**Background**

Print finishers cut paper in layers on a guillotine. An operator lifts each layer off a pallet by hand, ream by ream, which is slow and hard on the back. We need a floor-standing paper loader that stands beside the guillotine, takes a whole layer off the pallet pile and brings it to the cutting height. We expect to build 60 a year. We have a general machine-building shop with sheet metal, welding, machining and assembly, and regional suppliers for castings, mouldings, gears, heat treatment, coatings and automation parts.

**Goals**

- Carry layers of up to 350 kg and 165 mm high, in sheets from 450 x 560 to 1,100 x 1,280 mm.
- Work from piles of up to 1,600 mm, pallet included, down to the last layer on a 144 mm Euro pallet.
- Deliver at the guillotine's table height of 900 mm.
- Take no more than 45 s for each layer.
- Never drag a layer over the pile, because that marks the sheets.

**Constraints**

- The pallet comes and goes by hand truck and is not part of the machine.
- Floor space, with all moving parts at their furthest and the cabinet shut, is 3.8 m along the guillotine line by 3.0 m deep.
- Headroom is 2.8 m in any position.
- Mass is at most 2,000 kg, for the floor and the customer's lift truck.
- Supply is 400 V three-phase, 4.6 kW, and air at 0.6 MPa through a G1/4 port.
- It runs two shifts in a heated hall with much paper dust.
- People walk round it. Stopping follows IEC 60204-1, and a raised load must stay up when power fails.

The designer's answer:

**Getting under the layer**

The heaviest layer weighs 3.43 kN. Suction only lifts the top sheet, and pulling the layer off sideways marks the sheets below. So I lift one edge, run a thin table in under it, and draw the layer fully on only once most of it rests on the table.

A plain steel table would resist that pull with about 0.3 x 3.43 = 1.0 kN. A 40 mm clamp cylinder at 0.6 MPa presses with 754 N, and with rubber above and steel below it holds perhaps 0.5 kN before the paper slips. The table therefore blows air. It has 140 ball valves, fed by an 11 kPa blower through a hollow frame. Under the largest sheet 350 kg needs only 2.4 kPa.

A driven 50 mm roller forms the table's leading edge, so it rolls under the paper. At the table's 377 mm/s it must turn at 144 rpm. A 400 W motor with a 10:1 reducer and a 1:1 belt gives 300 rpm and 12 N m.

The gripper is an 8 mm blade, bevelled at 8 degrees to a 0.2 mm edge, with a jaw that opens 175 mm. A 50 mm cylinder lifts it with 990 N, against an estimated 400 N of paper edge, still to be measured, and about 230 N of slide and jaw. Its stroke is only 250 mm and the lift does the rest, which keeps the headroom small. Under the cylinder's shoe a spring-set lock grips the rod whenever its air is gone.

**Holding it from one side**

A portal would carry the table at both edges. The machine is already 2,688 mm deep, and even a slim 350 mm column in front brings it to 3,038 mm, over the limit and in the hand truck's way. I use one column at the back. A beam rises on it, and the table and gripper each run along the beam.

The price is overhang. I estimate 482 kg for the table, 368 for beam and saddle and 64 for the head. With table and layer taken at the table's middle, 1.44 m ahead of the lift screw, the moment is (4.7 + 3.4) x 1.44 = 11.7 kN m, plus about 2 for beam and head. The lift blocks stand 368 mm apart in height, two abreast, so each takes 13.7 / 0.368 / 2 = 19 kN. With the table run out to one side the nearer pair takes more, at most 37 kN each. Long size 35 blocks are rated at 78 kN.

The table's run also loads these blocks sideways, about 8 kN each with the layer at mid-table, and the direction reverses. The rail seats are 2.0 m long and our shop grinds them without a shoulder, so dowels every 160 mm pin the rails. One dowel pins each block to its cheek.

The beam sees torsion above all. A closed 140 x 260 x 10 mm S355 section carries about 8.7 kN m at 8.7e6 / (2 x 130 x 250 x 10) = 13 MPa. An open section of the same outline and wall is some 200 times softer in twist.

The table is a welded box: 3 mm skins on 37 mm webs, with a 2 mm chromed plate bonded on top. At the fence it carries about 5 kN m, which puts roughly 20 MPa in the skins. It hangs on six size 35 blocks. The rails are 166 mm apart in height, so each block takes about 16 kN.

The base reaches forward under the table. The front feet stand 1,221 mm ahead of the lift rails; I estimate the loaded machine's centre of mass at 325 mm. Two middle feet at 450 mm keep it from rocking off its rear feet.

**Raising 1.26 tonnes**

Beam, table, head and layer weigh 12.4 kN. A counterweight would save motor power but adds some 900 kg, and the machine would reach 2.7 t. A 50 x 10 ball screw needs none. It hangs from a shelf in two angular-contact bearings, so the load keeps it in tension, and its foot bearing floats as it warms.

A 2 kW motor through a 3:1 right-angle reducer gives 15.4 kN at 111 mm/s. Held still, the load puts 12.4 x 10 / (2π) / 3 = 6.6 N m on the motor. Its spring brake holds 20.

The table's 750 W motor stands out behind the beam, with its reducer inside. Through 25:1 and a 60 mm pinion it pushes with 1.8 kN. At full speed 832 kg carries 59 J, and the two buffers at each end take 74 J. That does only with the motor's torque off: at its 5.4 kN peak it adds at least 5.4 x 37 / 5 = 40 J, so its torque must be limited near the ends or the buffers must grow. The head's 400 W motor gives 1.05 kN, twice what the clamp can hold.

**Making sixty a year**

At this number I avoid tooling. Frames are sawn tube and bar with laser-cut plate, welded. Column, beam and table are stress-relieved, then their guide seats are ground in one setting and drilled. Most covers are cut or folded sheet. The head's carriage and frame plates are aluminium, since they ride on the beam. Pinions are hobbed from 16MnCr5 and case-hardened. Guides, screw, racks, motors, reducers, cylinders, valves, blower and switchgear are bought.

**Cables, assembly and service**

The cabinet fills the column's back. A bulkhead parts it from the screw's room, and a filter fan keeps dust out. Sixteen lines, air and earth wires included, run through a chain in the column into the beam. Two more chains serve table and head.

The base is levelled first, then the column is bolted and dowelled on. Lift rails and screw follow. The beam is built on a bench with its table drive and bolted to blocks and nut. The table hangs on its upper blocks by a ground bar while its screws go in. Head, gripper, electrical panel, top covers and doors come last. For service the beam rests on its buffers, the lift motor comes out at the top, and the cabinet doors lift off when open.

**Check against the brief**

- Payload 350 kg: met on lift force, 15.4 kN against 12.4, and on the stresses worked out above: even 4 x 13 = 52 MPa at the beam's hand holes is far below S355's yield. Whether the air cushion keeps the drag under the clamp's 0.5 kN is to be tested. Stiffness is the weak side. I estimate that the table's outer edge sinks 6 to 11.5 mm under full load, still to be tested. Its 5 to 6 mm sag under its own weight is levelled out at the feet.
- Layers of 165 mm: met, the jaw opens 175.
- Sheet sizes: met, the table is 2,098 mm long and 1,616 deep from the fence, and the 300 mm blade fits the smallest sheet's 450.
- Piles of 1,600 mm: met, for thin first layers too. The contact edges under the table must pass 8 mm above the pile, and they rise to 1,608. With column, lift rails and screw 110 mm shorter they would stop at 1,498, and the first layer off a full pile would have to be at least 110 mm high.
- Last layer on a Euro pallet: met. The blade reaches 133 on a flat floor, and raising the front feet to level the table can lift it by 6 x 1,446 / 1,616 = 5 mm, to 138. That leaves 6 mm to spare; hung 10 mm higher on its slide, the blade would stop at 148, above the pallet. The price is clearance over a delivered layer: 23 mm above one of 165. The stroke goes that low only ahead of the roller, so the pallet stands further out. The last 40 mm of descent runs at 20 mm/s with an enabling switch held, on the line's operator panel, for which the model has only a socket.
- Delivery at 900 mm: met, the table top travels from 195 to 1,665, so it can stop higher to make up for the outer edge's sink.
- 45 s a layer: to be tested. The moves for a bottom layer add up to about 31 s without acceleration.
- No dragging over the pile: missed for long sheets off a full pile, otherwise to be tested. At full travel the roller's axis gets 923 mm in under the layer, so the tail of a longer sheet still lies on the pile, and the lift must raise it clear before the head draws. Off a full pile it can't yet do so for every layer: above the height at which the table runs in, only the layer's own height of lift is left, which is next to nothing under a thin one. Column, lift rails and screw must grow by whatever a drooping tail proves to need.
- Floor: met, 3,443 x 2,688 mm.
- Headroom: met, the hood rises to 2,563 mm; the column is 2,169, and the screw brake adds to it. That leaves 237 mm of extra lift for a drooping tail. Whether this clears the 357 mm tail of a 1,280 mm sheet is to be tested.
- Mass: to be weighed. My groups add up to about 1,820 kg, chiefly through the large table, which leaves about 180 for errors in my estimate, the screw brake and any further height for the tail.
- Supply: met for air, the air unit has a G1/4 port; not yet shown for power. Motors, blower and 24 V supply total 4.1 kW of output, which at 85% efficiency would draw 4.8. They never all run at full load, but the cycle's highest draw has to be worked out. The 230 V units also need a neutral, which the buyer has yet to confirm.
- Dust: wipers, filter and gaskets are fitted; two-shift life is to be tested, once the rated life of guides and screw has been worked out from their loads and travel.
- Stopping: designed as a category 1 stop, with scanner, contact edges and stop buttons wired to a safety relay; to be tested.
- Load held without power: met for the lift, by one brake at three times the load torque. The gripper's blade has a spring-set rod lock of 2 kN, whose margin isn't yet sure. Air shut in the cylinder isn't enough, since it can leak: beside the 630 N that the lock carries, air above the piston can push down with 1.18 kN once the air below has gone, 1.81 kN in all. That leaves under a tenth, on estimated weights: they must be measured, or a stronger lock fitted. The controller fills the cylinder from below before it frees the rod. The lift has no second brake, the design's main safety weakness. It needs a 40 N m spring brake on the screw itself, twice the load's 12.4 x 10 / (2π) = 20, which takes height above the shelf.

**Two changes before release**

The model that follows has neither the further lift for a drooping tail nor the screw brake. Both hold up its release, the screw brake before anyone stands near it. How far a tail droops has to be tried first. For the brake, the screw's upper end, the reducer's stool and the column above the shelf have to be laid out anew, and its switching worked out.

design.py (build123d, millimetres) builds the pieces and their assembly, and ends with product, the parts list, where each made piece names the folder of its shop programs. Its other words: bodies: what moves as one, the first standing still; joins: how the copies of a body hold; joints: a tree, each at 0 in the pose drawn; after: joints that move first; loose: taken away before the rest moves; stops: copies that meet at the end of a range; couples: gears, screws, belts and cables; cables: drawn only; order: each copy with the way it comes from, and how far; show: about six seconds of the product at work; beside: lies by the product; slings: cloth or cord fast to two bodies; carries: the load of its use; yearly: how many are made in a year; spec: the ratings, loads, sizes and flows of such a product; turn: leaves its place by turning; drives: what moves each axis; tools: tool points with their payload; unit: two parts of one bought reducer or screw; tolerances: datums, sizes and fits that matter, by piece. Part 1 of 6:

FILE: design.py
"""Single-column servo paper loader: lifts a layer off a pallet pile onto an air table and brings it to a guillotine."""

import functools
import math
from collections import defaultdict, namedtuple
from contextlib import contextmanager

from build123d import *


# X runs along the beam from the column's middle, Y back from the lift rails' faces, Z up from the floor.
X, Y, Z = Vector(1, 0, 0), Vector(0, 1, 0), Vector(0, 0, 1)
SIDES = (-1, 1)
LOW = (Align.CENTER, Align.MIN)
ON = (Align.CENTER, Align.CENTER, Align.MIN)

# ---------------------------------------------------------------- standard sizes
PITCH = {3: 0.5, 4: 0.7, 5: 0.8, 6: 1, 8: 1.25, 10: 1.5, 12: 1.75, 16: 2, 20: 2.5}
CLEARANCE = {3: 3.4, 4: 4.5, 5: 5.5, 6: 6.6, 8: 9, 10: 11, 12: 13.5, 16: 17.5}
COUNTERBORE = {3: 6.5, 4: 8, 5: 10, 6: 11, 8: 15, 10: 18, 12: 20, 16: 26}
CAP_HEAD = {3: 5.5, 4: 7, 5: 8.5, 6: 10, 8: 13, 10: 16, 12: 18, 16: 24}
BUTTON_HEAD = {4: 7.6, 5: 9.5, 6: 10.5, 8: 14}
CLINCH = {4: (5.4, 7.9, 2), 5: (6.4, 8.7, 2), 6: (8.7, 11, 4)}  # self-clinching nuts: shank, body, height
THIN_SHEET = 3  # takes a clinch nut in place of a thread
SUNK_HEAD = 2.24  # ISO 10642 head, in screw diameters
RUN = 0.1  # play between the fixed and the moving part of a bought unit
SEAT = 0.02  # play of a pilot or a shaft in its bore
M6_OVER, M5_OVER = 0.015, 0.012  # a dowel ground to m6, a bearing's seat at m5
LEAD = 0.5  # lead-in chamfer
GRIND = 0.5  # stock on a seat that is ground after welding

Guide = namedtuple("Guide", "w h pitch sunk block_w block_l top under across along")
G35 = Guide(34, 29, 80, 12, 70, 112, 55, 7.5, 50, 50)  # profile rail, ISO 12090 size 35
G35_LONG = G35._replace(block_l=138, along=72)  # its long heavy-load block, C = 78 kN
G20 = Guide(20, 17.5, 60, 8.5, 44, 78, 30, 4.6, 32, 36)  # size 20
Servo = namedtuple("Servo", "square length flange pilot circle screw shaft shaft_l torque rpm")
SERVO_130 = Servo(130, 270, 12, 110, 145, 8, 22, 55, 9.55, 2000)  # 2 kW with brake
SERVO_80 = Servo(80, 150, 8, 70, 90, 6, 19, 35, 2.39, 3000)  # 750 W with brake
SERVO_60 = Servo(60, 92, 7, 50, 70, 5, 14, 30, 1.27, 3000)  # 400 W
Reducer = namedtuple("Reducer", "d body flange pilot circle shaft shaft_l key ratio efficiency")
LIFT_GEAR = Reducer(104, 165, 50, 110, 130, 25, 50, 8, 3, 0.95)  # right-angle
TABLE_GEAR = Reducer(80, 78, 33, 60, 70, 20, 40, 6, 25, 0.94)
HEAD_GEAR = Reducer(60, 95, 40, 40, 52, 14, 35, 5, 15, 0.94)
ROLLER_GEAR = Reducer(60, 36, 20, 40, 52, 14, 35, 5, 10, 0.96)
PILOT_H = 3
G_QUARTER = (13.157, 1.337, 12)  # ISO 228 G1/4: diameter, pitch, depth
Bearing = namedtuple("Bearing", "bore d w ring")
B7208, B6205, B6003 = Bearing(40, 80, 18, 54), Bearing(25, 52, 15, 33.6), Bearing(17, 35, 10, 22.8)
Chain = namedtuple("Chain", "w h radius link")
CHAIN_WALL, CHAIN_LUG = 1.5, 26
SENSOR_D, SENSOR_L = 12, 50  # inductive switch M12 x 1
BUMPER_D, BUMPER_L, STUD_L = 20, 15, 10
PLUG_H, PLUG_REACH = 16, 11  # a motor's plugs
EAR, EAR_T = 14, 3  # the fixing ears of electrical units
SET_SCREW, WASHER_D, WASHER_T = (5, 6), 28, 3
TOOTHED_WASHER, PLAIN_WASHER = (6.4, 11, 0.7), (5.3, 10, 1)  # DIN 6797 for M6, ISO 7089 for M5
LUG_T, LUG_L, EARTH_STUD = 1, 20, (6, 12)
SENSING = 2  # a limit switch's gap to steel: half its range
CIRCLIP_BORE, CIRCLIP_D, CIRCLIP_T = 23.9, 30, 1.2  # DIN 471 for a shaft of 25

# ---------------------------------------------------------------- base
TUBE_W, TUBE_H, TUBE_WALL, TUBE_R = 140, 80, 5, 10
BASE_Z = 25
BASE_TOP = BASE_Z + TUBE_H
CAP_T = 6
REAR_L, REAR_Y, FRONT_Y = 2480 - 2 * CAP_T, 550, 100
SIDE_LEG_X, MID_LEG_X, TIE_Y = 1155, 250, -1130  # the cross tubes carry the middle legs on under the column
TIP_L, TIP_H = 88, 60
SIDE_LEG_Y, MID_LEG_Y = -335 + TIP_L, -1265 + TIP_L  # where the legs' tubes end
REAR_FACE, FRONT_FACE = REAR_Y - TUBE_W / 2, FRONT_Y - TUBE_H / 2
REAR_FEET_X, MID_FOOT_Y = (300, SIDE_LEG_X), -450  # the middle feet stand ahead of the loaded machine's centre of mass
FOOT_M, FOOT_D, FOOT_T, FOOT_H, FOOT_HOLE = 20, 80, 8, 90, 22
NUT_PLATE, NUT_PLATE_T = 60, 15
ANCHOR_L, ANCHOR_H, ANCHOR_T, ANCHOR_Y, ANCHOR_HOLES = 115, 56, 10, 160, 60
REAR_ANCHORS_X = (300, 900)
DECK_T, DECK_R, DECK_SCREWS_X = 3, 5, (620, 1040)
SIDE_DECK_X, SIDE_DECK_Y = (578, 1200), (85, 600)
MID_DECK_W, MID_DECK_Y = 510, (-1170, -60)  # notched over the middle feet
SEAT_W, SEAT_T, SEAT_X = 200, 20, 472
SCANNER, SCANNER_Y, SCAN_UP = (100, 100, 80), -5, 50  # it looks out over the legs and decks
SCANNER_SEAT_W, SCANNER_SEAT_Y, SCANNER_SEAT_T = 110, (-55, 115), 6

# ---------------------------------------------------------------- column
COLUMN_X, COLUMN_Y, COLUMN_TOP = 422, 592, 2165
COLUMN_Z = BASE_TOP + SEAT_T
COLUMN_H = COLUMN_TOP - COLUMN_Z
POST_W, POST_D = 50, 120 - GRIND
POST_BACK = G35.h + POST_D
SIDE_T, WALL_T, FLOOR_T, SHELF_T, RIB_T = 8, 5, 10, 25 - GRIND, 12
INNER_X, WALL_BACK, FLOOR_TOP = COLUMN_X - SIDE_T, POST_BACK + WALL_T, COLUMN_Z + FLOOR_T
WINDOW_X, WINDOW_Z = 127, (195, 2130)
HOIST_M, HOIST_Y, HOIST_DEPTH = 16, 115, 27  # threads for DIN 580 eye bolts in the posts
STRIP_W, STRIP_T, STRIP_Z = 190, 4, (150, 2162)
FLANGE_W, FLANGE_T, FLANGE_Y = 145, 30, (70, 610)
FLANGE_BOLTS_Y = (112, 264, 416, 568)
DOWEL_D, DOWEL_L, DOWEL_Y = 8, 40, 340
ENTRY_Z, ENTRY_Y, ENTRY_M, SPARE_M = 310, (313, 413, 513), 25, 16
SWITCH_Y, SWITCH_Z, SWITCH_HOLE, KNOB_H, KNOB_SOCKET = 450, 1530, 22.5, 32, 15
SIDE_BUTTONS_Y, SIDE_BUTTONS_Z, SOCKET_Y, SOCKET_Z = 480, (1150, 1070), 463, 230  # fixed stop and reset; the socket for the line's operator panel
SHELF_Z, SHELF_BACK = 1870, 345
SHELF_TOP = SHELF_Z + SHELF_T
SHELF_RIB_Z, SHELF_NOTCH_X, SHELF_NOTCH_Y = (1800, 1960), (-148, -97), 303  # the loom rises into the notch when the top buffer gives
BULKHEAD_T, BULKHEAD_X, BULKHEAD_Z = 4, 335, (260, SHELF_RIB_Z[0])  # parts the cabinet from the screw's room; the mounting panel closes its window
OPENING_X, OPENING_H = 380, 860  # one behind each door
COVER_T, SEAM_Y = 2, 140
LIP_X, LIP_Y, LIP_Z = 354, 10, 2120
NOTCH_X, NOTCH_D = (60, 35), 45
TRACK_W, TRACK_T, TRACK_Y, TRACK_Z, TRACK_SLOTS = 72, 10, 135, 500, (-24, 0, 24)
CAM_TOP = TRACK_T + 4
DOOR_X, DOOR_H, DOOR_D, DOOR_T, DOOR_Z = 395, 930, 16, 1.5, (165, 1100)
GASKET_W, GASKET_T, GASKET_SQUEEZE, GASKET_OUT = 12, 3, 1, 2
DOOR_FACE = COLUMN_Y + GASKET_T - GASKET_SQUEEZE + DOOR_D
TRAP_T, TRAP_PLAY, TRAP_H = 3, 1.5, 25  # a lug under the opening's head keeps the shut door on its pins
HINGE_D, HINGE_L, HINGE_PIN, HINGE_UP = 12, 40, 6, (130, 800)
HINGE_X, HINGE_Y = -DOOR_X - 8, COLUMN_Y + 8
LOCK_X, LOCK_D, CAM_L, CAM_T, CAM_RAMP = 355, 20, 40, 3, (8, 2.2)
CAM_DEPTH = DOOR_FACE - COLUMN_Y + WALL_T

# ---------------------------------------------------------------- lift
LIFT = (-570, 900)  # the table's underside runs from 150 to 1620, the lowered blade from 133 to 1603; the contact edges under the table pass 8 over a pile of 1600
LIFT_RAIL_L, LIFT_RAIL_X = 2030, COLUMN_X - G35.w / 2
LIFT_BLOCKS_Z = (782, 1150)
RAIL_PIN_PITCH, BLOCK_PIN_DEPTH, PIN_ROOM = 2 * G35.pitch, 10, 5  # flush dowels take the side load of the lift's rails and blocks, which reverses as the table runs
SCREW_D, SCREW_LEAD, SCREW_Y = 50, 10, 240
NUT_D, NUT_FLANGE, NUT_CIRCLE, NUT_FLANGE_T, NUT_L, SAFETY_NUT_L, NUT_Z = 75, 110, 93, 16, 77, 45, 830  # DIN 69051 nut
NUT_SCREWS, NUT_SPARE_HOLES = (0, 180, 210, 330), (30, 120, 150, 300)  # the eight holes of DIN 69051-5, turned by 15 degrees
NIPPLE_Y, NIPPLE_Z = 20, 860  # the nut is greased from the yoke's right arm
FOOT_BEARING_Z, THRUST_Z = 147, 1844
THRUST_TOP = THRUST_Z + 2 * B7208.w
LOCKNUT_D, LOCKNUT_H = 58, 22
HOUSING_D, HOUSING_LIP, HOUSING_BORE, HOUSING_FLANGE, HOUSING_FLANGE_T, HOUSING_CIRCLE = 112, 12, 68, 160, 15, 134
STOOL_Z, STOOL_H = SHELF_TOP + HOUSING_FLANGE_T, 83
STOOL_TOP = STOOL_Z + STOOL_H
COUPLING_D, COUPLING_L, COUPLING_HUB, COUPLING_Z = 55, 78, 30, 1907
HUB_KEY_D, HUB_KEY_OFF = 14, 20  # a key reaches the clamp screw of each hub through the stool
CUP_D, CUP_FLANGE, CUP_FLANGE_T, CUP_H, CUP_CIRCLE = 70, 110, 10, 32, 90
ELBOW_UP, ELBOW_OUT, ELBOW_PLATE, ELBOW_PLATE_T = 100, 125, 115, 12
BUFFER_D, BUFFER_L, BUFFER_Y, BUFFER_M = 63, 70, 195, 10
LIFT_CHAIN, LIFT_CHAIN_Y, LIFT_CHAIN_Z = Chain(70, 36, 132, 56), 270, (1035, 575, 870)  # fixed end, bend, moving end

# ---------------------------------------------------------------- saddle and beam
CHEEK_W, CHEEK_T, CHEEK_X, CHEEK_Z, CHEEK_STEP, CHEEK_STEP_Z = 240, 35, 430, (732, 1199), 4, 1073
CHEEK_BACK = G35.h - G35.top
CHEEK_BOLTS_X, SADDLE_BOLTS_Z = (340, 520), (856, 958, 1060)  # the outer rows pull next to the beam's bottom and top walls
BEAM_L, BEAM_W, BEAM_H, BEAM_WALL, BEAM_R = 2773, 140, 260, 10, 15
BEAM_SKIM = 0.4  # ground off the top for the head's rails
BEAM_X0, BEAM_TOP, BEAM_BACK = -1415, 1088, CHEEK_BACK - CHEEK_T
BEAM_X1, BEAM_Z, BEAM_FRONT = BEAM_X0 + BEAM_L, BEAM_TOP + BEAM_SKIM - BEAM_H, BEAM_BACK - BEAM_W
BEAM_Y = BEAM_BACK - BEAM_W / 2
CAP_SCREWS_Z = (-80, 80)  # the end caps come off for wiring and slinging
HAND_HOLE_D, HAND_CAP, HAND_CAP_T, HAND_CAP_BEAD, BACK_HOLES_X = 80, 100, 2, 0.5, 680
FRONT_HOLE_X, HAND_HOLE_Z = 300, 930  # under the risers
YOKE_W, YOKE_T, YOKE_Z, YOKE_BOLTS_X = 330, 20, (840, CHEEK_STEP_Z), 143
ARM_IN, YOKE_ARM_T, YOKE_END, YOKE_TOP = 99, 15, 310, 1242
YOKE_LOW, YOKE_HIGH = FLOOR_TOP + BUFFER_L - LIFT[0], SHELF_Z - BUFFER_L - LIFT[1]
YOKE_TIE_Y, YOKE_TIE_H = (65, 135), 100
NUT_SEAT_Y, NUT_SEAT_T = (172, 305), 24
INLET_D, INLET_X, INLET_Z = 76, -45, 937  # the cables' way into the beam
PAD_W, PAD_T = 50, 12 - GRIND
UPPER_Z, LOWER_Z = 1013, 847
UPPER_PAD_X, LOWER_PAD_X = (-1320, 1346), (-1156, 1296)
UPPER_RAIL_X, LOWER_RAIL_X, LOWER_PITCH = (-1250, 1285), (-1140, 1295), 120
RAIL_Y = BEAM_FRONT - PAD_T
STOP_L, STOP_W, STOP_H, STOP_SCREWS = 56, 44, 52, (25, 45)
TABLE_BUFFER_L, TABLE_BUFFERS_APART, STRIKER_T, STRIKER_GAP = 30, 22, 15, 15  # the gap leaves room for the block's grease nipple
GUARD_T, GUARD_Z, GUARD_LIP = 3, (1050, 1204), 22
GUARD_PLAY = 2  # the guard's lower edge is cut away round the cheeks and the yoke
TRAY_T, TRAY_R, TRAY_Z, TRAY_FRONT, TRAY_LIP, TRAY_LEG = 2, 4, 1094, -324, 18, 50
TAB_W, TAB_T, TAB_H, TAB_L, TAB_Y, TAB_X = 36, 4, 46, 44, -195, -1066
FLAG_L, FLAG_H, FLAG_Y, FLAG_Z = 120, 20, -228, 796  # reaches a switch 60 before each end, where the table slows to a creep
FEELER_T, FEELER_W, FEELER_X, FEELER_Z, FEELER_FOOT = 5, 60, -448, 1090, 60  # bracket of the lift's limit switches
BOX, BOX_X, BOX_Z = (70, 90, 32), 237, 940  # the beam's distributor box

# ---------------------------------------------------------------- table
TABLE = (-1200, 20)
UPPER_BLOCKS_X, LOWER_BLOCKS_X = (54, 620, 1154), (130, 665, 1210)
Gearing = namedtuple("Gearing", "module teeth width rack_h")
TABLE_TEETH, HEAD_TEETH, BACKLASH = Gearing(2, 30, 24, 24), Gearing(1.5, 22, 17, 17), 0.12
PINION_X, PINION_Z, PINION_Y = -225, 917, -220
MOUNT_L, MOUNT_H, MOUNT_T, MOTOR_WAY = 140, 84, 12, 105
TABLE_RACK_GAPS, RACK_PITCH, RACK_BAR_W, RACK_BAR_H = (12, 204), 125, 20, 30 - GRIND  # gaps to each side of the pinion
NIP_GAP, RACK_GUARD_T, RACK_GUARD_Z, KEY_WAY_D = 4, 5, (811, 983), 12  # no finger passes the gap; a hexagon key reaches the drive through the carriage
BLOCK_PAD_L, BLOCK_PAD_T, HANGING_BAR_W, HANGING_BAR_H = 100, 6 - GRIND, 12, 10 - GRIND  # the table hangs on its upper blocks by the bar
CARRIAGE_T, CARRIAGE_BACK = 20, RAIL_Y - G35.top - BLOCK_PAD_T
CARRIAGE_FRONT = CARRIAGE_BACK - CARRIAGE_T
CARRIAGE_X, CARRIAGE_Z = (-345, 1385), (714, 1070)
TABLE_HOIST_M, TABLE_HOIST_X, TABLE_HOIST_DEPTH = 12, (0, 1200), 21  # threads for DIN 580 eye bolts, under the apron
APRON_T, APRON_OFF, APRON_HOLES_X, APRON_HOLES_Z = 1.5, 10, (0, 910), 986
TABLE_TOP, PLATE_T, FRAME_H, SKIN_T = 765, 2, 37, 3
SKIN_TOP = TABLE_TOP - PLATE_T
FRAME_TOP = SKIN_TOP - SKIN_T
FRAME_Z = FRAME_TOP - FRAME_H
FRAME_MID = FRAME_Z + FRAME_H / 2
TABLE_Z = FRAME_Z - SKIN_T
FENCE_Y, TABLE_W, BAR_T = -400, 1600, 16
RIBS_END = FENCE_Y - TABLE_W
TABLE_EDGE = RIBS_END - BAR_T
TABLE_X0, BAY, BAYS = -326, 298, 7
RIBS_X = [TABLE_X0 + k * BAY for k in range(BAYS + 1)]
TABLE_L = BAYS * BAY + RIB_T
FENCE_L, FENCE_T, FENCE_TOP = 2030, 3, 936
GUSSET_TOP, GUSSET_FRONT, GUSSET_NOSE = FENCE_TOP - FENCE_T, FENCE_Y + 11, FENCE_Y + FENCE_T + 1
SIGHT_X, SIGHT_Z, SIGHT_M = (85, 147, 1062, 1124), 828, 18
PLATE_NOSE, SKIN_NOSE = 11, 8  # they leave the roller less than NIP_GAP
PLUG_SLOT, PLUGS_Y, GUSSET_PLAY = (60, 8), [-460 - 200 * k for k in range(8)], 0.5  # the top skin's welds to the ribs
VALVE_D, VALVE_L, VALVE_PRESS, VALVE_HOLE = 14, 16, 0.08, 14.5
VALVES = [(TABLE_X0 + RIB_T / 2 + BAY / 4 + BAY / 2 * i, -500 - 155 * k) for i in range(2 * BAYS) for k in range(10)]
AIR_D, AIR_Y = 18, [-575 - 250 * k for k in range(6)]
DUCT_D, DUCT_Y, DUCT_Z = 36, -330, 790  # the cables' way through the ribs
BLOWER_BAY, BLOWER_D, BLOWER_W, BLOWER_Y, BLOWER_PORT, BLOWER_OUTLET, BLOWER_DECK_T = 4, 145, 50, -348, 40, -45, 5
BLOWER_X = RIBS_X[BLOWER_BAY] + (BAY + RIB_T) / 2
EDGE_W, EDGE_H, EDGE_X0 = 29, 45, -166
CARRIER_H, CARRIER_T, CARRIER_LIP, EDGE_BARB = 9, 2.5, 3, 0.5
UNDER_X, UNDER_Y, UNDER_W, UNDER_H = (-290, 1260), -440, 30, 12  # two more of the same lie over the middle legs
TABLE_CHAIN, TABLE_CHAIN_Y, TABLE_CHAIN_X = Chain(56, 22, 40, 30), -108, (-40, 620, 560)
LEDGE_X, LEDGE_T = (520, 1280), 5  # bears the chain's lower run at full travel
DROP_X, DROP_D = -130, 60  # the cables' way down from the beam
PORT, PORT_X, PORT_Z, TABLE_BOX_Z = (90, 26), 440, 742, 880  # the cables' way through the carriage plate
SKIN_PORT, EDGE_BOX_X = (170, 56), 785  # their way up through the top skin; where the contact edges join their cable

# ---------------------------------------------------------------- roller
ROLLER_D, ROLLER_WALL, ROLLER_X, ROLLER_Z = 50, 5, -358, 746
ROLLER_Y = (FENCE_Y + 1, TABLE_EDGE + 8)
PLUG_L, COLLAR_L = 40, 4
CASE_W, CASE_Z, CASE_BACK, CASE_PLATE_T, CASE_WALL = 125, (694, 998), -354, 15, 4
CASE_SCREWS_Z, CORNER_SCREWS_X = (830, 865, 900), (-290, -245, -200)
CASE_JOINT = CASE_BACK - CASE_PLATE_T
LID_SCREWS_X = (-400, -340)
BELT_ROOM = (260, 116, 12)  # length, width and corner of the belt cover's pocket
PULLEY_TEETH, BELT_PITCH, BELT_L, BELT_W, BELT_LEAN = 24, 5, 500, 15, 8  # 5MGT
TAKE_UP = 1  # the reducer shifts so far each way to tension the belt
PULLEY_D, PULLEY_FLANGE, PULLEY_W, PULLEY_BORE, PULLEY_Y = 37.06, 44, 22, 20, -371
BELT_SPAN = (BELT_L - PULLEY_TEETH * BELT_PITCH) / 2
ROLLER_MOTOR_X = ROLLER_X - BELT_SPAN * math.sin(math.radians(BELT_LEAN))
ROLLER_MOTOR_Z = ROLLER_Z + BELT_SPAN * math.cos(math.radians(BELT_LEAN))
KEY_W, KEY_L, KEY_SUNK = 6, 16, 3.5  # DIN 6885 key
KEY_Z = PULLEY_Y - PULLEY_W / 2 - ROLLER_Y[0] + 1
CORNER_X, CORNER_Z, CORNER_T = (-400, EDGE_X0 - 2), (711, 778), 42
POCKET_DEPTH, FLOAT = 12, 3  # the roller's bearing seats; the idle bearing floats on a spring washer
SPRING_WASHER, SPRING_PRESS = (29, 34.5, 0.5), 0.2

# ---------------------------------------------------------------- head carriage and arm
HEAD = (-850, 650)
HEAD_RAILS_Y, HEAD_RAIL_X, HEAD_BLOCKS_X = (-90, -176), (-960, 940), (5, 235)
HEAD_PINION_X, HEAD_PINION_Y, HEAD_RACK_GAPS, HUB_D, HUB_L = -55, -121, (188, 146), 26, 11
SLEDGE_X, SLEDGE_Y, SLEDGE_T, SLEDGE_Z, SLEDGE_FLOOR = (-100, 280), (-212, -66), 20, BEAM_TOP + G20.top, 9
SLEDGE_TOP = SLEDGE_Z + SLEDGE_T
HEAD_STOP_L, HEAD_STOP_W, HEAD_STOP_H, HEAD_STOP_Y, HEAD_STOP_UP = 30, 70, 50, -133, 38
NIP_GUARD_X, NIP_GUARD_Y, NIP_GUARD_T, NIP_SCREWS_Y = -97, (-163, -103), 10, (-125, -110)
HEAD_SWITCH_Z, HEAD_SWITCH_OUT = 1104, 8  # they read the rear blocks 20 before each end
UPRIGHT_X, UPRIGHT_T, UPRIGHT_TOP = (-20, 190), 20, 1335
UPRIGHT_FRONT = SLEDGE_Y[0] - UPRIGHT_T
KNEES_X, KNEE_T, KNEE_L, KNEE_SCREWS_Z = (52, 178), 15, 130, (1186, 1286, 1307)
ARM_W, ARM_H, ARM_L, ARM_X, ARM_Z, ARM_GRID = 80, 160, 1000, 115, 1238, 40  # T-slot profile, 8 mm slots on a 40 mm grid
ARM_FACE, ARM_TIP = ARM_X - ARM_W / 2, UPRIGHT_FRONT - ARM_L
SLOT_W, SLOT_LIP, SLOT_INSIDE, SLOT_DEPTH = 8.2, 4.3, 20, 12.2
STATION_D, STATION_LID, STATION_WALL, BUTTON_M, BUTTON_THREAD, BUTTON_UP = 74, 8, 3, 22, 16, (38, -46)
ARM_OUTLET = 110  # behind the head's middle
HEAD_CHAIN, HEAD_CHAIN_Y, HEAD_CHAIN_X = Chain(74, 40, 122, 56), -278, (10, -630, -30)
CHAIN_TOP = TRAY_Z + TRAY_T + 2 * HEAD_CHAIN.radius + HEAD_CHAIN.h
HANGER_X, HANGER_T, HANGER_Z = (-40, 35), 5, 1272
RISERS_X, RISER_D, RISER_Z, RISER_Y = (220, 260, 300), 22, 1061, -240  # the cables' way up to the tray, two in each

# ---------------------------------------------------------------- gripper head
STROKE, CLAMP_STROKE = (-105, 145), 175  # the blade goes down to its stop only ahead of the roller
OVER_ROLLER = -25  # a third reed switch halts the stroke here, with the blade 12 over the roller
HEAD_Y = -896
BACK_T, BACK_W, BACK_Z = 12, (350, 284, 120), (1140, 1430)
BACK_FACE = ARM_FACE - BACK_T
BAR_W, BAR_D, BAR_Y, BAR_TOP = 24, 20, 116, 1495
BAR_BACK = BACK_FACE - G20.top
BAR_FRONT, BAR_X = BAR_BACK - BAR_D, BAR_BACK - BAR_D / 2
STROKE_RAIL_Z, JAW_RAIL_Z, STROKE_BLOCKS_Z, JAW_BLOCK_Z = (990, BAR_TOP), (840, 1140), (1190, 1345), 958
BLADE_X, BLADE_W, BLADE_T, BLADE_Z, BLADE_LAND, BLADE_BEVEL = (-140, 80), 300, 8, 808, 0.2, 8
BLADE_SWEEP = 15  # its corners lie so far behind its point
SOLE_L, SOLE_W, SOLE_T, SOLE_Z = 56, 280, 12, BLADE_Z + BLADE_T
JAW_X, JAW_Z, JAW_T, GRIP_T, GRIP_X = (BLADE_X[0], -14), 896, 8, 3, (-72, -30)
JAW_BACK, JAW_WEB_T, JAW_WEB_W, JAW_WEB_H = BAR_FRONT - G20.top, 10, 296, 100
CLAMP = (SOLE_Z + GRIP_T - JAW_Z, SOLE_Z + GRIP_T - JAW_Z + CLAMP_STROKE)
Ram = namedtuple("Ram", "bore square cap piston stroke rod holes thread")
STROKE_RAM, CLAMP_RAM = Ram(50, 65, 38, 30, STROKE[1] - STROKE[0], 20, 46.5, 16), Ram(40, 54, 15, 15, CLAMP_STROKE, 12, 38, 10)  # ISO 15552 and ISO 21287
AIR_BAR = 6
SHOE_W, SHOE_T, SHOE_X0 = 96, 20, -12
JOINT_L, JOINT_THREAD, JOINT_STUD, STROKE_PILOT = 62, 24, 10, 40
ROD_LOCK_H, ROD_LOCK_PORT, ROD_LOCK_HOSE = 75, 25, (46, 1350)  # it fills the room between the shoe and the raised joint
CLAMP_X, CRADLE_T, CRADLE_X, CRADLE_Z, CRADLE_H = -85, 5, (-120, -16), 1180, 95
CRADLE_SCREWS_Z = (1203, 1263)  # between the screws of the stroke rails
ROD_BLOCK = (30, 60, 16)
ROD_BLOCK_TOP = JAW_Z + JAW_T + ROD_BLOCK[2]
HOOD_X, HOOD_W, HOOD_Z, HOOD_T, HOOD_R, HOOD_LIP = (-155, 22), 360, (1172, 1660), 1.5, 18, 8
ROOF_T, ROOF_X = 10, (-128, 81)
ROOF_Z = HOOD_Z[1] - HOOD_T - ROOF_T
STAY_W, STAY_H = 25, 20
EYE_Z, EYE_HOLES = 1250, 34
EYE_WINDOW_W, EYE_WINDOW_ARC = 40, (30, 80)  # the pile sensor looks down through the hood's lower round, between these angles from the face
VALVE_TERMINAL, VALVE_Z = (70, 100, 45), 1375

# ---------------------------------------------------------------- cabinet
PANEL_X, PANEL_Z, PANEL_T, PANEL_BACK = 372, (225, 1850), 3, SHELF_BACK + RIB_T + BULKHEAD_T
FILTER_FLANGE, FILTER_BODY, FILTER_HOLE, FILTER_SCREWS, FAN_H, OUTLET_H = 150, 124, 114, 136, 45, 20
FAN_X, FAN_Y, OUTLET_X, OUTLET_Z = 200, 440, -220, 1600  # the filtered air leaves by the screw's room and keeps the dust out of its slots
MAINS_D, AIR_LINE_D, EARTH_X, EARTH_Z = 13, 8, 90, 380
PANEL_FACE = PANEL_BACK + PANEL_T
DRIVES_Z, DRIVE_H, DIN_Z, DIN_L, DIN_H = 1300, 170, (800, 500), 620, 7.5
DRIVES = {"roller": (-270, 45, 150), "head": (-170, 45, 150), "table": (-60, 55, 170), "lift": (80, 90, 180)}  # place, width, depth
DRIVE_PIECES = {"roller": "Drive 400 W", "head": "Drive 400 W", "table": "Drive 750 W", "lift": "Drive 2 kW"}
RESISTOR, RESISTOR_X, RESISTOR_Z = (60, 300, 30), 80, 1560
AIR_UNIT_Y, AIR_UNIT_Z, AIR_UNIT_L, AIR_PORT_UP, AIR_LEAD_Z = 450, 560, 140, 30, 640  # on the column's right side
Module = namedtuple("Module", "x row w h d")
MODULES = {"Breaker": Module(270, 0, 54, 85, 72), "Contactor": Module(190, 0, 45, 77, 88), "Power supply": Module(105, 0, 55, 125, 105),
           "Safety relay": Module(42, 0, 68, 100, 112), "PLC": Module(-100, 0, 150, 90, 83), "Relay block": Module(-240, 0, 64, 80, 60),
           "Supply breaker": Module(150, 0, 18, 85, 72), "Blower breaker": Module(-192, 0, 18, 85, 72), "Terminal block": Module(-40, 1, 320, 55, 45)}

# ---------------------------------------------------------------- small cable ways
LEAD_HOLE, PLUG_HOLE = 8, 16  # the larger passes an M12 plug before its split grommet goes in
TAB_LEAD_X, TAB_LEAD_Y, HEAD_LEAD_Z, FEELER_LEAD = 32, -158, 1032, (-575, 1010)
GROMMET_WALL, GROMMET_GRIP, SEAL_GRIP = 2, 0.08, 0.8
LOOM_SIZE, LOOM_CLAMP_Y, LOOM_CLAMP_W, LOOM_CLAMP_T, LOOM_SCREW_DOWN = (19, 62), 145, 54, 1.5, 50
SLOT_X, LOOM_Z = -(WINDOW_X + STRIP_W / 2) / 2, 1120  # the loom's way beside the centre strip, and through the bulkhead
LIFT_CHAIN_X = -(INNER_X + ARM_IN + YOKE_ARM_T) / 2
LEGS_X = [LIFT_CHAIN_X + s * LIFT_CHAIN.radius for s in SIDES]
FIELD_Y, SCANNER_LEAD_X = PANEL_FACE + 60, 20  # the safety relay's leads in the cabinet
TIE_BASE, TIE_DOWN = (20, 7), 16
EDGE_LEADS_X, EDGE_LEAD_Z, HOSE_Y = (893, 909), 738, 36

# ---------------------------------------------------------------- the work
PALLET_L, PALLET_W, PALLET_H, PALLET_DECK = 1090, 610, 160, 18
PALLET_FOOT, PILE_EDGE, PILE_Y = (180, 62), -395, -975
SET_BACK = 240  # at work the pallet stands so much further out, and the gripper dips between pile and roller
SHEET_L, SHEET_W, PILE_TOP, LAYER, PAPER_DENSITY = 960, 610, 510, 70, 0.8
PICK_Z = PILE_TOP - LAYER


# ================================================================ registers of pieces, copies, holes, joins and steps
PIECES, COPIES, HOLES = {}, defaultdict(list), defaultdict(list)
BODIES, JOINS, ORDER = defaultdict(list), [], [[]]
Drilling = namedtuple("Drilling", "at way d depth tap pitch tap_depth sink bore bore_depth ream through", defaults=(0, 0, 0, 0, 0, 0, 0, True))

S235, S355, DC01, C45, ALU = "mild steel S235", "structural steel S355", "steel DC01", "steel C45", "aluminium 6061-T6"
WHITE, GREY, BLACK, ORANGE = "#ececec paint", "#cbc9c8 paint", "#2a2729 paint", "#d9482b paint"
STEEL, DARK, ALUMINIUM = "steel", "blackened steel", "aluminium"


def made(name, material, finish):
    PIECES[name] = {"folder": name.lower().replace(" ", "_"), "material": material, "finish": finish}


def bought(name, sold_as, finish=STEEL, grams=None, **more):
    PIECES[name] = {"bought": sold_as, "finish": finish, **({"grams": grams} if grams else {}), **more}


def thread(d, start, end, male=True, pitch=None):
    return {"male": male, "d": d, "pitch": pitch or PITCH[d], "from": list(start), "to": list(end)}


def datum(origin, x=X, z=Z):
    return Plane(Vector(origin), x, z).location


def facing(origin):
    """Upright: x along the beam, y up, z toward the table."""
    return datum(origin, X, -Y)


def backing(origin):
    """Upright: y up, z toward the rear."""
    return datum(origin, -X, Y)


def siding(origin):
    """Upright: x toward the rear, y up, z along the beam."""
    return datum(origin, Y, X)


def place(piece, body, *places):
    """Adds copies of a piece to a body, and gives their names."""
    names = [f"{piece}-{len(COPIES[piece]) + k + 1}" for k in range(len(places))]
    COPIES[piece] += places
    BODIES[body] += names
    return names


def step(copies, way, travel=150):
    ORDER[-1].append({"put": list(copies), "from": list(way), "travel": travel})


def fit(piece, body, places, way, travel=150):
    """Places copies and puts them on in one step."""
    names = place(piece, body, *places)
    step(names, way, travel)
    return names


@contextmanager
def bench(name, way, travel):
    """What is built aside and then put on as one."""
    ORDER.append([])
    yield
    steps = ORDER.pop()
    ORDER[-1].append({"group": name, "steps": steps})
    step(["@" + name], way, travel)


def by_way(*moves):
    """The last step comes in along these moves, counted from its place outward."""
    ORDER[-1][-1] = {"put": ORDER[-1][-1]["put"], "path": [list(move) for move in moves]}


def join(kind, copies, *others):
    JOINS.extend([copy, other, kind] for copy in copies for other in others)


def hole(copy, at, way, d, depth, **more):
    """Books a hole, given in the machine's frame, on the piece that this copy is of. ream: the diameter that is an H7 fit."""
    piece, _, number = copy.rpartition("-")
    own = Plane(COPIES[piece][int(number) - 1])
    start = own.to_local_coords(Vector(at))
    along = own.to_local_coords(Vector(at) + way) - start
    drilling = Drilling(tuple(round(v, 3) + 0.0 for v in start), tuple(round(v, 6) + 0.0 for v in along), d, round(depth, 3), **more)
    reverse = drilling._replace(at=tuple(round(v, 3) + 0.0 for v in start + along * depth), way=tuple(0.0 - v for v in drilling.way))
    if drilling not in HOLES[piece] and reverse not in HOLES[piece]:
        HOLES[piece].append(drilling)


def tapped(copy, at, way, size, wall=None, reach=0, pitch=None):
    """A thread right through a wall, or a blind one for a screw that reaches so far in."""
    pitch = pitch or PITCH[size]
    deep = wall or math.ceil(reach + 2 * pitch)
    hole(copy, at, way, round(size - pitch + 0.01, 1), wall or math.ceil(deep + 3 * pitch), tap=size, pitch=pitch, tap_depth=deep, through=bool(wall))


def clinch(sheet, body, at, way, size, wall):
    """A self-clinching nut behind a thin sheet; it is pressed in before anything else goes onto the sheet."""
    name, steps = f"Clinch nut M{size}", ORDER[-1]
    bought(name, f"CLINCH M{size}", "zinc steel")
    hole(sheet, at, way, CLINCH[size][0], wall)
    join("press", fit(name, body, [Plane(at + way * wall, z_dir=way).location], way, 10), sheet)
    steps.insert(next(k for k, entry in enumerate(steps) if sheet in entry.get("put", ())) + 1, steps.pop())


def screws(size, body, faces, way, through, into, wall=None, sunk=0):
    """A row of screws. faces: where they enter; through: (copy, thickness) in turn; into: the tapped copy; sunk: depth of the counterbore."""
    standard, _, metric = size.partition(" M")
    d, length = map(int, metric.split("x"))
    name = {"ISO4762": "Cap screw", "ISO7380": "Button screw", "ISO10642": "Flush screw"}[standard] + " M" + metric
    PIECES[name] = {"bought": size, "finish": DARK if standard == "ISO4762" else "zinc steel"}
    for face in map(Vector, faces):
        grip = 0
        for copy, thickness in through:
            head = {} if grip else {"sink": round(SUNK_HEAD * d, 1)} if standard == "ISO10642" else {"bore": COUNTERBORE[d], "bore_depth": sunk} if sunk else {}
            hole(copy, face + way * grip, way, CLEARANCE[d], thickness, **head)
            grip += thickness
        if wall and wall <= THIN_SHEET:
            clinch(into, body, face + way * grip, way, d, wall)
        else:
            tapped(into, face + way * grip, way, d, wall, length + sunk - grip)
    return fit(name, body, [Plane(Vector(face) + way * sunk, z_dir=-way).location for face in faces], -way, length + sunk + 5)


def row(first, last, count):
    return [first + (last - first) * k / (count - 1) for k in range(count)]


def pitched(span, pitch, margin=15):
    """As many places at this pitch as a span takes, centred on it."""
    count = int((span[1] - span[0] - 2 * margin) // pitch) + 1
    return [sum(span) / 2 + (k - (count - 1) / 2) * pitch for k in range(count)]


def on(where, x, y, z=0):
    """A point of a placed piece, in the machine's frame."""
    return Plane(where).from_local_coords((x, y, z))


def ring(where, circle, z=0, angles=(45, 135, 225, 315)):
    return [on(where, circle / 2 * math.cos(math.radians(a)), circle / 2 * math.sin(math.radians(a)), z) for a in angles]


def corners(where, along, across, z=0):
    return [on(where, i * along / 2, k * across / 2, z) for i in SIDES for k in SIDES]


def size_of(span):
    return abs(span[1] - span[0])


def middle(span):
    return (span[0] + span[1]) / 2


# ================================================================ features
def outline(*points):
    """A face through corners (x, y) or (x, y, radius)."""
    edges, tips = [], []
    for before, corner, after in zip(points[-1:] + points, points, points[1:] + points):
        at = Vector(corner[:2])
        if len(corner) == 2:
            tips.append((at, at))
            continue
        u, v = ((Vector(p[:2]) - at).normalized() for p in (before, after))
        half = math.radians(u.get_angle(v)) / 2
        tips.append((at + u * (corner[2] / math.tan(half)), at + v * (corner[2] / math.tan(half))))
        edges.append(Edge.make_three_point_arc(tips[-1][0], at + (u + v).normalized() * (corner[2] / math.sin(half) - corner[2]), tips[-1][1]))
    edges += [Edge.make_line(a[1], b[0]) for a, b in zip(tips, tips[1:] + tips) if (a[1] - b[0]).length > 1e-6]
    face = Face(Wire.combine(edges)[0])
    return face if face.normal_at().Z > 0 else -face


def slab(xs, ys, zs, mode=Mode.ADD):
    with Locations((min(xs), min(ys), min(zs))):
        Box(size_of(xs), size_of(ys), size_of(zs), align=Align.MIN, mode=mode)


def rod(d, z0, z1, at=Location(), mode=Mode.ADD):
    with Locations(at * Pos(0, 0, min(z0, z1))):
        Cylinder(d / 2, abs(z1 - z0), align=ON, mode=mode)


def spigot(d, z0, z1):
    """A pilot or a shaft's end, with its lead-in at z1."""
    revolve(half_section((0, z0), (d, z0), (d, z1 - LEAD), (d - 2 * LEAD, z1), (0, z1)), Axis.Z)


def half_section(*points):
    """What a turned piece is revolved from: corners as (diameter, z)."""
    return Plane.XZ * outline(*[(d / 2, z) for d, z in points])


def hexagon(flats, z0, z1, mode=Mode.ADD):
    with BuildSketch(Plane.XY.offset(z0)) as sketch:
        RegularPolygon(flats / 2, 6, major_radius=False)
    extrude(sketch.sketch, z1 - z0, mode=mode)


def tube(length, w, h, wall, radius):
    """A hollow section along x, lying on z = 0."""
    with BuildSketch(Plane.YZ) as section:
        with Locations((0, h / 2)):
            RectangleRounded(w, h, radius)
            RectangleRounded(w - 2 * wall, h - 2 * wall, radius - wall, mode=Mode.SUBTRACT)
    extrude(section.sketch, length)


def fold(a, b, t, radius, leg, up=1):
    """A flange at right angles on the edge a to b of a sheet that lies left of it. leg: its outside height, or its outline from the bend's end."""
    a, b = Vector(a), Vector(b)
    along, length = (b - a).normalized(), (b - a).length
    out, hinge = along.cross(Z), a + Z * (t + radius if up > 0 else -radius)
    edge = Face(Wire.make_polygon([a, b, b + Z * t, a + Z * t]))
    revolve(edge, Axis(hinge, along * -up), 90)
    if not isinstance(leg, Face):
        leg = outline((0, 0), (length, 0), (length, leg - t - radius), (0, leg - t - radius))
    extrude(Plane(hinge + out * radius, along, out * up) * leg, t, dir=out)


def drill(piece):
    """The holes booked on a piece: clearance holes, counterbores, countersinks and threads."""
    cutters = []
    for h in HOLES[piece]:
        steps = [(h.d, 0), (h.d, -h.depth)]
        if h.tap:
            steps = [(h.tap, 0), (h.tap, -h.tap_depth)] + ([] if h.through else [(h.d, -h.tap_depth), (h.d, -h.depth)])
        elif h.bore:
            steps[:1] = [(h.bore, 0), (h.bore, -h.bore_depth), (h.d, -h.bore_depth)]
        elif h.sink:
            steps[:1] = [(h.sink, 0), (h.d, (h.d - h.sink) / 2)]
        if h.ream > 25 and h.ream == steps[0][0]:
            steps[:1] = [(h.ream + 2 * LEAD, 0), (h.ream, -LEAD)]
        cutters.append(Plane(h.at, z_dir=-Vector(h.way)).location * cutter((0, 0), *steps, (0, -h.depth)))
    if cutters:
        add(cutters, mode=Mode.SUBTRACT)


@functools.cache
def cutter(*points):
    return Solid.revolve(half_section(*points), 360, Axis.Z)


def flat_bar(piece, length, width, height):
    """A drilled bar or plate: x from its end, y from its middle, z from its underside."""
    with BuildPart() as part:
        Box(length, width, height, align=(Align.MIN, Align.CENTER, Align.MIN))
        drill(piece)
    return part.part


def plate(piece, length, width, thickness, radius=2):
    """A drilled plate with rounded corners, centred on its underside."""
    with BuildPart() as part:
        with BuildSketch():
            RectangleRounded(length, width, radius) if radius else Rectangle(length, width)
        extrude(amount=thickness)
        drill(piece)
    return part.part


def angle_bracket(piece, width, t, foot, leg, up=1):
    """Sheet bent once along x; the heel's outside lies at y = 0, the foot toward +y."""
    with BuildPart() as part:
        slab((-width / 2, width / 2), (2 * t, foot), (0, t))
        fold((-width / 2, 2 * t), (width / 2, 2 * t), t, t, leg, up)
        drill(piece)
    return part.part


# ================================================================ base
def base_tube(piece, length, width=TUBE_W):
    with BuildPart() as part:
        tube(length, width, TUBE_H, TUBE_WALL, TUBE_R)
        drill(piece)
    return part.part


def make_rear_tube():
    return base_tube("Rear tube", REAR_L)


def make_front_tube():
    return base_tube("Front tube", 2 * SIDE_LEG_X - TUBE_W, TUBE_H)


def make_side_leg():
    return base_tube("Side leg", REAR_FACE - SIDE_LEG_Y)


def make_middle_leg():
    return base_tube("Middle leg", FRONT_FACE - MID_LEG_Y)


def make_cross_tube():
    return base_tube("Cross tube", REAR_FACE - FRONT_FACE - TUBE_H)


def make_tie_tube():
    return base_tube("Tie tube", 2 * MID_LEG_X - TUBE_W, TUBE_H)


def make_tube_cap():
    return plate("Tube cap", TUBE_W, TUBE_H, CAP_T, TUBE_R)


def make_leg_tip():
    with BuildPart() as part:
        Box(TIP_L, TUBE_W, TIP_H, align=ON)
        fillet(part.edges().filter_by(Axis.X).group_by(Axis.Z)[-1], TUBE_R)
        drill("Leg tip")
    return part.part


def make_nut_plate():
    return plate("Nut plate", NUT_PLATE, NUT_PLATE, NUT_PLATE_T, 5)


def make_anchor_pad():
    return plate("Anchor pad", ANCHOR_L, ANCHOR_H, ANCHOR_T, 3)


def make_seat_pad():
    return plate("Seat pad", SEAT_W, FLANGE_Y[1] - G35.h, SEAT_T, 3)


def make_scanner_seat():
    return plate("Scanner seat", SCANNER_SEAT_W, size_of(SCANNER_SEAT_Y), SCANNER_SEAT_T, 5)


def make_side_deck():
    return plate("Side deck", size_of(SIDE_DECK_X), size_of(SIDE_DECK_Y), DECK_T, DECK_R)


def make_middle_deck():
    """A key reaches the middle feet through its two notches."""
    with BuildPart() as part:
        add(plate("Middle deck", MID_DECK_W, size_of(MID_DECK_Y), DECK_T, DECK_R))
        with BuildSketch():
            with Locations([(s * (MID_LEG_X + FOOT_HOLE / 2), MID_FOOT_Y - middle(MID_DECK_Y)) for s in SIDES]):
                SlotOverall(2 * FOOT_HOLE, FOOT_HOLE)
        extrude(amount=DECK_T, mode=Mode.SUBTRACT)
    return part.part


# ================================================================ column
def make_post():
    return flat_bar("Post", COLUMN_H, POST_W, POST_D)


def make_left_side():
    return plate("Left side", COLUMN_Y - POST_BACK, COLUMN_H, SIDE_T, 0)


def make_right_side():
    return plate("Right side", COLUMN_Y - POST_BACK, COLUMN_H, SIDE_T, 0)


def window_plate(piece, foot, thickness, half_width, *heights):
    """Stands between the column's sides, from the level foot to their top."""
    with BuildPart() as part:
        with BuildSketch():
            Rectangle(2 * INNER_X, COLUMN_TOP - foot, align=LOW)
            for span in heights:
                with Locations((0, middle(span) - foot)):
                    RectangleRounded(2 * half_width, size_of(span), 8, mode=Mode.SUBTRACT)
        extrude(amount=thickness)
        drill(piece)
    return part.part


def make_recess_wall():
    return window_plate("Recess wall", COLUMN_Z, WALL_T, WINDOW_X, WINDOW_Z)


def make_door_frame():
    return window_plate("Door frame", COLUMN_Z, WALL_T, OPENING_X, *[(z + (DOOR_H - OPENING_H) / 2, z + (DOOR_H + OPENING_H) / 2) for z in DOOR_Z])


def make_bulkhead():
    with BuildPart() as part:
        add(window_plate("Bulkhead", FLOOR_TOP, BULKHEAD_T, BULKHEAD_X, BULKHEAD_Z))
        with BuildSketch():
            with Locations((LEGS_X[0], LOOM_Z - FLOOR_TOP)):
                SlotOverall(*PORT, rotation=90)
        extrude(amount=BULKHEAD_T, mode=Mode.SUBTRACT)
    return part.part


def make_floor_plate():
    return plate("Floor plate", 2 * INNER_X, COLUMN_Y - WALL_T - WALL_BACK, FLOOR_T, 0)


def make_shelf():
    half, (left, right), notch = (SHELF_BACK - WALL_BACK) / 2, SHELF_NOTCH_X, SHELF_NOTCH_Y - middle((WALL_BACK, SHELF_BACK))
    with BuildPart() as part:
        with BuildSketch():
            add(outline((-INNER_X, -half), (left, -half), (left, notch, 15), (right, notch, 15), (right, -half), (INNER_X, -half), (INNER_X, half), (-INNER_X, half)))
        extrude(amount=SHELF_T)
        drill("Shelf")
    return part.part


def make_shelf_rib():
    return flat_bar("Shelf rib", 2 * INNER_X, size_of(SHELF_RIB_Z), RIB_T)


def make_foot_flange():
    return plate("Foot flange", size_of(FLANGE_Y), FLANGE_W, FLANGE_T, 0)


def make_centre_strip():
    return plate("Centre strip", STRIP_W, size_of(STRIP_Z), STRIP_T)


def make_top_cover():
    return plate("Top cover", 2 * COLUMN_X, COLUMN_Y - SEAM_Y, COVER_T)


def make_front_cap():
    bend, back = 2 * COVER_T, SEAM_Y - LIP_Y - 1
    with BuildPart() as part:
        with BuildSketch():
            add(outline((-COLUMN_X, bend, 2), (COLUMN_X, bend, 2), (COLUMN_X, back, 2), (NOTCH_X[0], back, 2), (NOTCH_X[1], back - NOTCH_D, 4),
                        (-NOTCH_X[1], back - NOTCH_D, 4), (-NOTCH_X[0], back, 2), (-COLUMN_X, back, 2)))
        extrude(amount=COVER_T)
        fold((-LIP_X, bend), (LIP_X, bend), COVER_T, COVER_T, COLUMN_TOP + COVER_T - LIP_Z, up=-1)
        drill("Front cap")
    return part.part


def track_section():
    """Three T-slots for the limit cams, as (across, height)."""
    slots = [(y + dy, z) for y in TRACK_SLOTS[::-1] for dy, z in ((5, TRACK_T), (5, 8), (8, 8), (8, 3), (-8, 3), (-8, 8), (-5, 8), (-5, TRACK_T))]
    return [(-TRACK_W / 2, 0), (TRACK_W / 2, 0), (TRACK_W / 2, TRACK_T), *slots, (-TRACK_W / 2, TRACK_T)]


def make_cam_track():
    with BuildPart() as part:
        with BuildSketch(Plane.YZ):
            add(outline(*track_section()))
        extrude(amount=COLUMN_TOP - TRACK_Z)
        drill("Cam track")
    return part.part


def make_door():
    x, y = DOOR_X - 2 * DOOR_T, DOOR_H / 2 - 2 * DOOR_T
    rim = [(-x, -y), (x, -y), (x, y), (-x, y)]
    with BuildPart() as part:
        Box(2 * x, 2 * y, DOOR_T, align=ON)
        for a, b in zip(rim, rim[1:] + rim):
            relief = (Vector(b) - Vector(a)).normalized() * DOOR_T
            fold(Vector(a) + relief, Vector(b) - relief, DOOR_T, DOOR_T, DOOR_D)
        drill("Door")
    return part.part

def make_door_lug():
    """From the corner of the door's face and top rim, inward and down."""
    rim, nose, top = DOOR_D - DOOR_T - 4, CAM_DEPTH - DOOR_T + 2, DOOR_T - (DOOR_H - OPENING_H) / 2 - TRAP_PLAY
    with BuildPart() as part:
        with BuildSketch():
            add(outline((0, -4), (0, top - TRAP_H), (nose, top - TRAP_H, 5), (nose, top, 2), (rim, top, 1), (rim, 0), (4, 0)))
        extrude(amount=TRAP_T)
    return part.part


def make_mounting_panel():
    return plate("Mounting panel", 2 * PANEL_X, size_of(PANEL_Z), PANEL_T, 5)


# ================================================================ lift drive
def thrust_housing_section():
    """From the flange's underside; the two 7208 bearings stand on the lip."""
    low, lip, top = THRUST_Z - HOUSING_LIP - SHELF_TOP, THRUST_Z - SHELF_TOP, HOUSING_FLANGE_T
    pilot = HOUSING_D - 0.1
    outside = [(pilot - 2, low), (pilot, low + 1), (pilot, 0), (HOUSING_FLANGE, 0), (HOUSING_FLANGE, top)]
    return outside, [(B7208.d + 2, top), (B7208.d, top - 1), (B7208.d, lip), (HOUSING_BORE, lip), (HOUSING_BORE, low)]


def stool_section():
    """Its spigot clamps the bearings' outer rings; its recess is the reducer's 110 pilot."""
    low, spigot, recess = THRUST_TOP - STOOL_Z, B7208.d - 0.1, STOOL_H - PILOT_H - 1
    outside = [(spigot - 2, low), (spigot, low + 1), (spigot, 0), (HOUSING_FLANGE, 0), (HOUSING_FLANGE, STOOL_H)]
    return outside, [(LIFT_GEAR.pilot + 2 * LEAD, STOOL_H), (LIFT_GEAR.pilot, STOOL_H - LEAD), (LIFT_GEAR.pilot, recess), (HOUSING_BORE, recess), (HOUSING_BORE, low)]


def bearing_cup_section():
    """The 6205 floats in it as the screw grows warm."""
    outside = [(CUP_FLANGE, 0), (CUP_FLANGE, CUP_FLANGE_T), (CUP_D, CUP_FLANGE_T), (CUP_D, CUP_H)]
    return outside, [(B6205.d + 2, CUP_H), (B6205.d, CUP_H - 1), (B6205.d, 0)]


def turned(piece, outside, inside):
    with BuildPart() as part:
        revolve(half_section(*outside, *inside), Axis.Z)
        drill(piece)
    return part.part


def make_thrust_housing():
    return turned("Thrust housing", *thrust_housing_section())


def make_reducer_stool():
    return turned("Reducer stool", *stool_section())


def make_bearing_cup():
    return turned("Bearing cup", *bearing_cup_section())


# ================================================================ saddle and beam
def cheek(piece):
    """Lies along x from its lower end; the step leaves room for the back guard."""
    with BuildPart() as part:
        Box(size_of(CHEEK_Z), CHEEK_W, CHEEK_T, align=(Align.MIN, Align.CENTER, Align.MIN))
        slab((CHEEK_STEP_Z - CHEEK_Z[0], size_of(CHEEK_Z)), (-CHEEK_W / 2, CHEEK_W / 2), (CHEEK_T - CHEEK_STEP, CHEEK_T), Mode.SUBTRACT)
        drill(piece)
    return part.part


def make_left_cheek():
    return cheek("Left cheek")


def make_right_cheek():
    return cheek("Right cheek")


def make_yoke_plate():
    return plate("Yoke plate", YOKE_W, size_of(YOKE_Z), YOKE_T, 8)


def make_yoke_arm():
    """Reaches round the centre strip to the ball nut; the cables pass through its throat."""
    y0, z0, throat = BEAM_BACK + YOKE_T, YOKE_LOW, 45
    edge = [(y0, YOKE_Z[0] + 12), (throat, YOKE_LOW, 20), (YOKE_END, YOKE_LOW, 5), (YOKE_END, YOKE_HIGH, 5), (throat, YOKE_HIGH, 15), (throat, YOKE_HIGH + 110, 15),
            (YOKE_TIE_Y[1], YOKE_HIGH + 200, 15), (YOKE_TIE_Y[1], YOKE_TOP, 3), (YOKE_TIE_Y[0], YOKE_TOP), (YOKE_TIE_Y[0], YOKE_TOP - YOKE_TIE_H - 20, 15), (y0, YOKE_Z[1] - 12)]
    with BuildPart() as part:
        with BuildSketch():
            add(outline(*[(y - y0, z - z0, *r) for y, z, *r in edge]))
        extrude(amount=YOKE_ARM_T)
        drill("Yoke arm")
    return part.part


def make_yoke_tie():
    return flat_bar("Yoke tie", 2 * ARM_IN, YOKE_TIE_H, YOKE_ARM_T)


def make_nut_seat():
    """A fork that slides onto the ball nut; the nut's flange bears on z = 0."""
    front, back, gap = NUT_SEAT_Y[0] - SCREW_Y, NUT_SEAT_Y[1] - SCREW_Y, NUT_D / 2 + 0.5
    with BuildPart() as part:
        with BuildSketch():
            add(outline((-ARM_IN, front), (ARM_IN, front), (ARM_IN, back), (gap, back, 8), (gap, -gap, gap), (-gap, -gap, gap), (-gap, back, 8), (-ARM_IN, back)))
        extrude(amount=NUT_SEAT_T)
        drill("Nut seat")
    return part.part


def make_beam():
    with BuildPart() as part:
        tube(BEAM_L - 2 * CAP_T, BEAM_W, BEAM_H, BEAM_WALL, BEAM_R)
        split(bisect_by=Plane.XY.offset(BEAM_TOP - BEAM_Z), keep=Keep.BOTTOM)
        drill("Beam")
    return part.part


def make_beam_cap():
    return plate("Beam cap", BEAM_W, BEAM_H, CAP_T, BEAM_R)


def make_upper_pad():
    return flat_bar("Upper pad", size_of(UPPER_PAD_X), PAD_W, PAD_T)


def make_lower_pad():
    return flat_bar("Lower pad", size_of(LOWER_PAD_X), PAD_W, PAD_T)


def make_table_stop():
    return flat_bar("Table stop", STOP_L, STOP_W, STOP_H)


def make_head_stop():
    return flat_bar("Head stop", HEAD_STOP_L, HEAD_STOP_W, HEAD_STOP_H)


def make_back_guard():
    column, half = -BEAM_X0 - BEAM_L / 2, CHEEK_X + CHEEK_W / 2 + GUARD_PLAY
    with BuildPart() as part:
        add(angle_bracket("Back guard", BEAM_L, GUARD_T, size_of(GUARD_Z), GUARD_LIP))
        slab((column - half, column + half), (GUARD_Z[1] - CHEEK_STEP_Z - GUARD_PLAY, size_of(GUARD_Z)), (0, GUARD_T), Mode.SUBTRACT)
    return part.part


def make_chain_tray():
    """The floor lies on z = 0, the beam's face at y = 0."""
    bend, front = TRAY_R + TRAY_T, TRAY_FRONT - BEAM_FRONT
    with BuildPart() as part:
        slab((0, BEAM_L), (front + bend, -bend), (0, TRAY_T))
        fold((0, front + bend), (BEAM_L, front + bend), TRAY_T, TRAY_R, TRAY_LIP)
        fold((BEAM_L, -bend), (0, -bend), TRAY_T, TRAY_R, TRAY_LEG, up=-1)
        with BuildSketch():
            with Locations(((RISERS_X[0] + RISERS_X[-1]) / 2 - BEAM_X0, RISER_Y - BEAM_FRONT)):
                SlotOverall(RISERS_X[-1] - RISERS_X[0] + 30, 26)
        extrude(amount=TRAY_T, mode=Mode.SUBTRACT)
        drill("Chain tray")
    return part.part


def make_switch_tab():
    return angle_bracket("Switch tab", TAB_W, TAB_T, TAB_L, TAB_H)


def make_switch_bracket():
    return angle_bracket("Switch bracket", FEELER_W, FEELER_T, FEELER_FOOT, TRACK_Y + TRACK_W / 2 - CHEEK_BACK)


def make_reducer_mount():
    return plate("Reducer mount", MOUNT_L, MOUNT_H, MOUNT_T, 6)


def involute_wheel(gearing):
    """A 20 degree spur wheel with a tooth on +x."""
    m, count = gearing.module, gearing.teeth
    pitch, pressure = m * count / 2, math.radians(20)
    base, root, tip = pitch * math.cos(pressure), pitch - 1.25 * m, pitch + m
    involute = lambda angle: math.tan(angle) - angle
    half = lambda r: (math.pi * m / 2 - BACKLASH) / (2 * pitch) + involute(pressure) - involute(math.acos(min(base / r, 1)))
    point = lambda r, angle: Vector(r * math.cos(angle), r * math.sin(angle))
    radii, edges = row(base, tip, 6), []
    for k in range(count):
        at, gap = 2 * math.pi * k / count, math.pi / count
        for side in SIDES:
            edges.append(Edge.make_line(point(root, at + side * half(root)), point(base, at + side * half(base))))
            edges.append(Edge.make_spline([point(r, at + side * half(r)) for r in radii]))
        edges.append(Edge.make_three_point_arc(point(tip, at - half(tip)), point(tip, at), point(tip, at + half(tip))))
        edges.append(Edge.make_three_point_arc(point(root, at + half(root)), point(root, at + gap), point(root, at + 2 * gap - half(root))))
    return Face(Wire.combine(edges)[0])


def keyway_depth(shaft, key):
    """From the axis to the floor of a DIN 6885 keyway in a hub."""
    return shaft / 2 + key / 2 - 0.2


def keyed_bore(shaft, key, z0, z1):
    rod(shaft, z0, z1, mode=Mode.SUBTRACT)
    slab((0, keyway_depth(shaft, key)), (-key / 2, key / 2), (z0, z1), Mode.SUBTRACT)
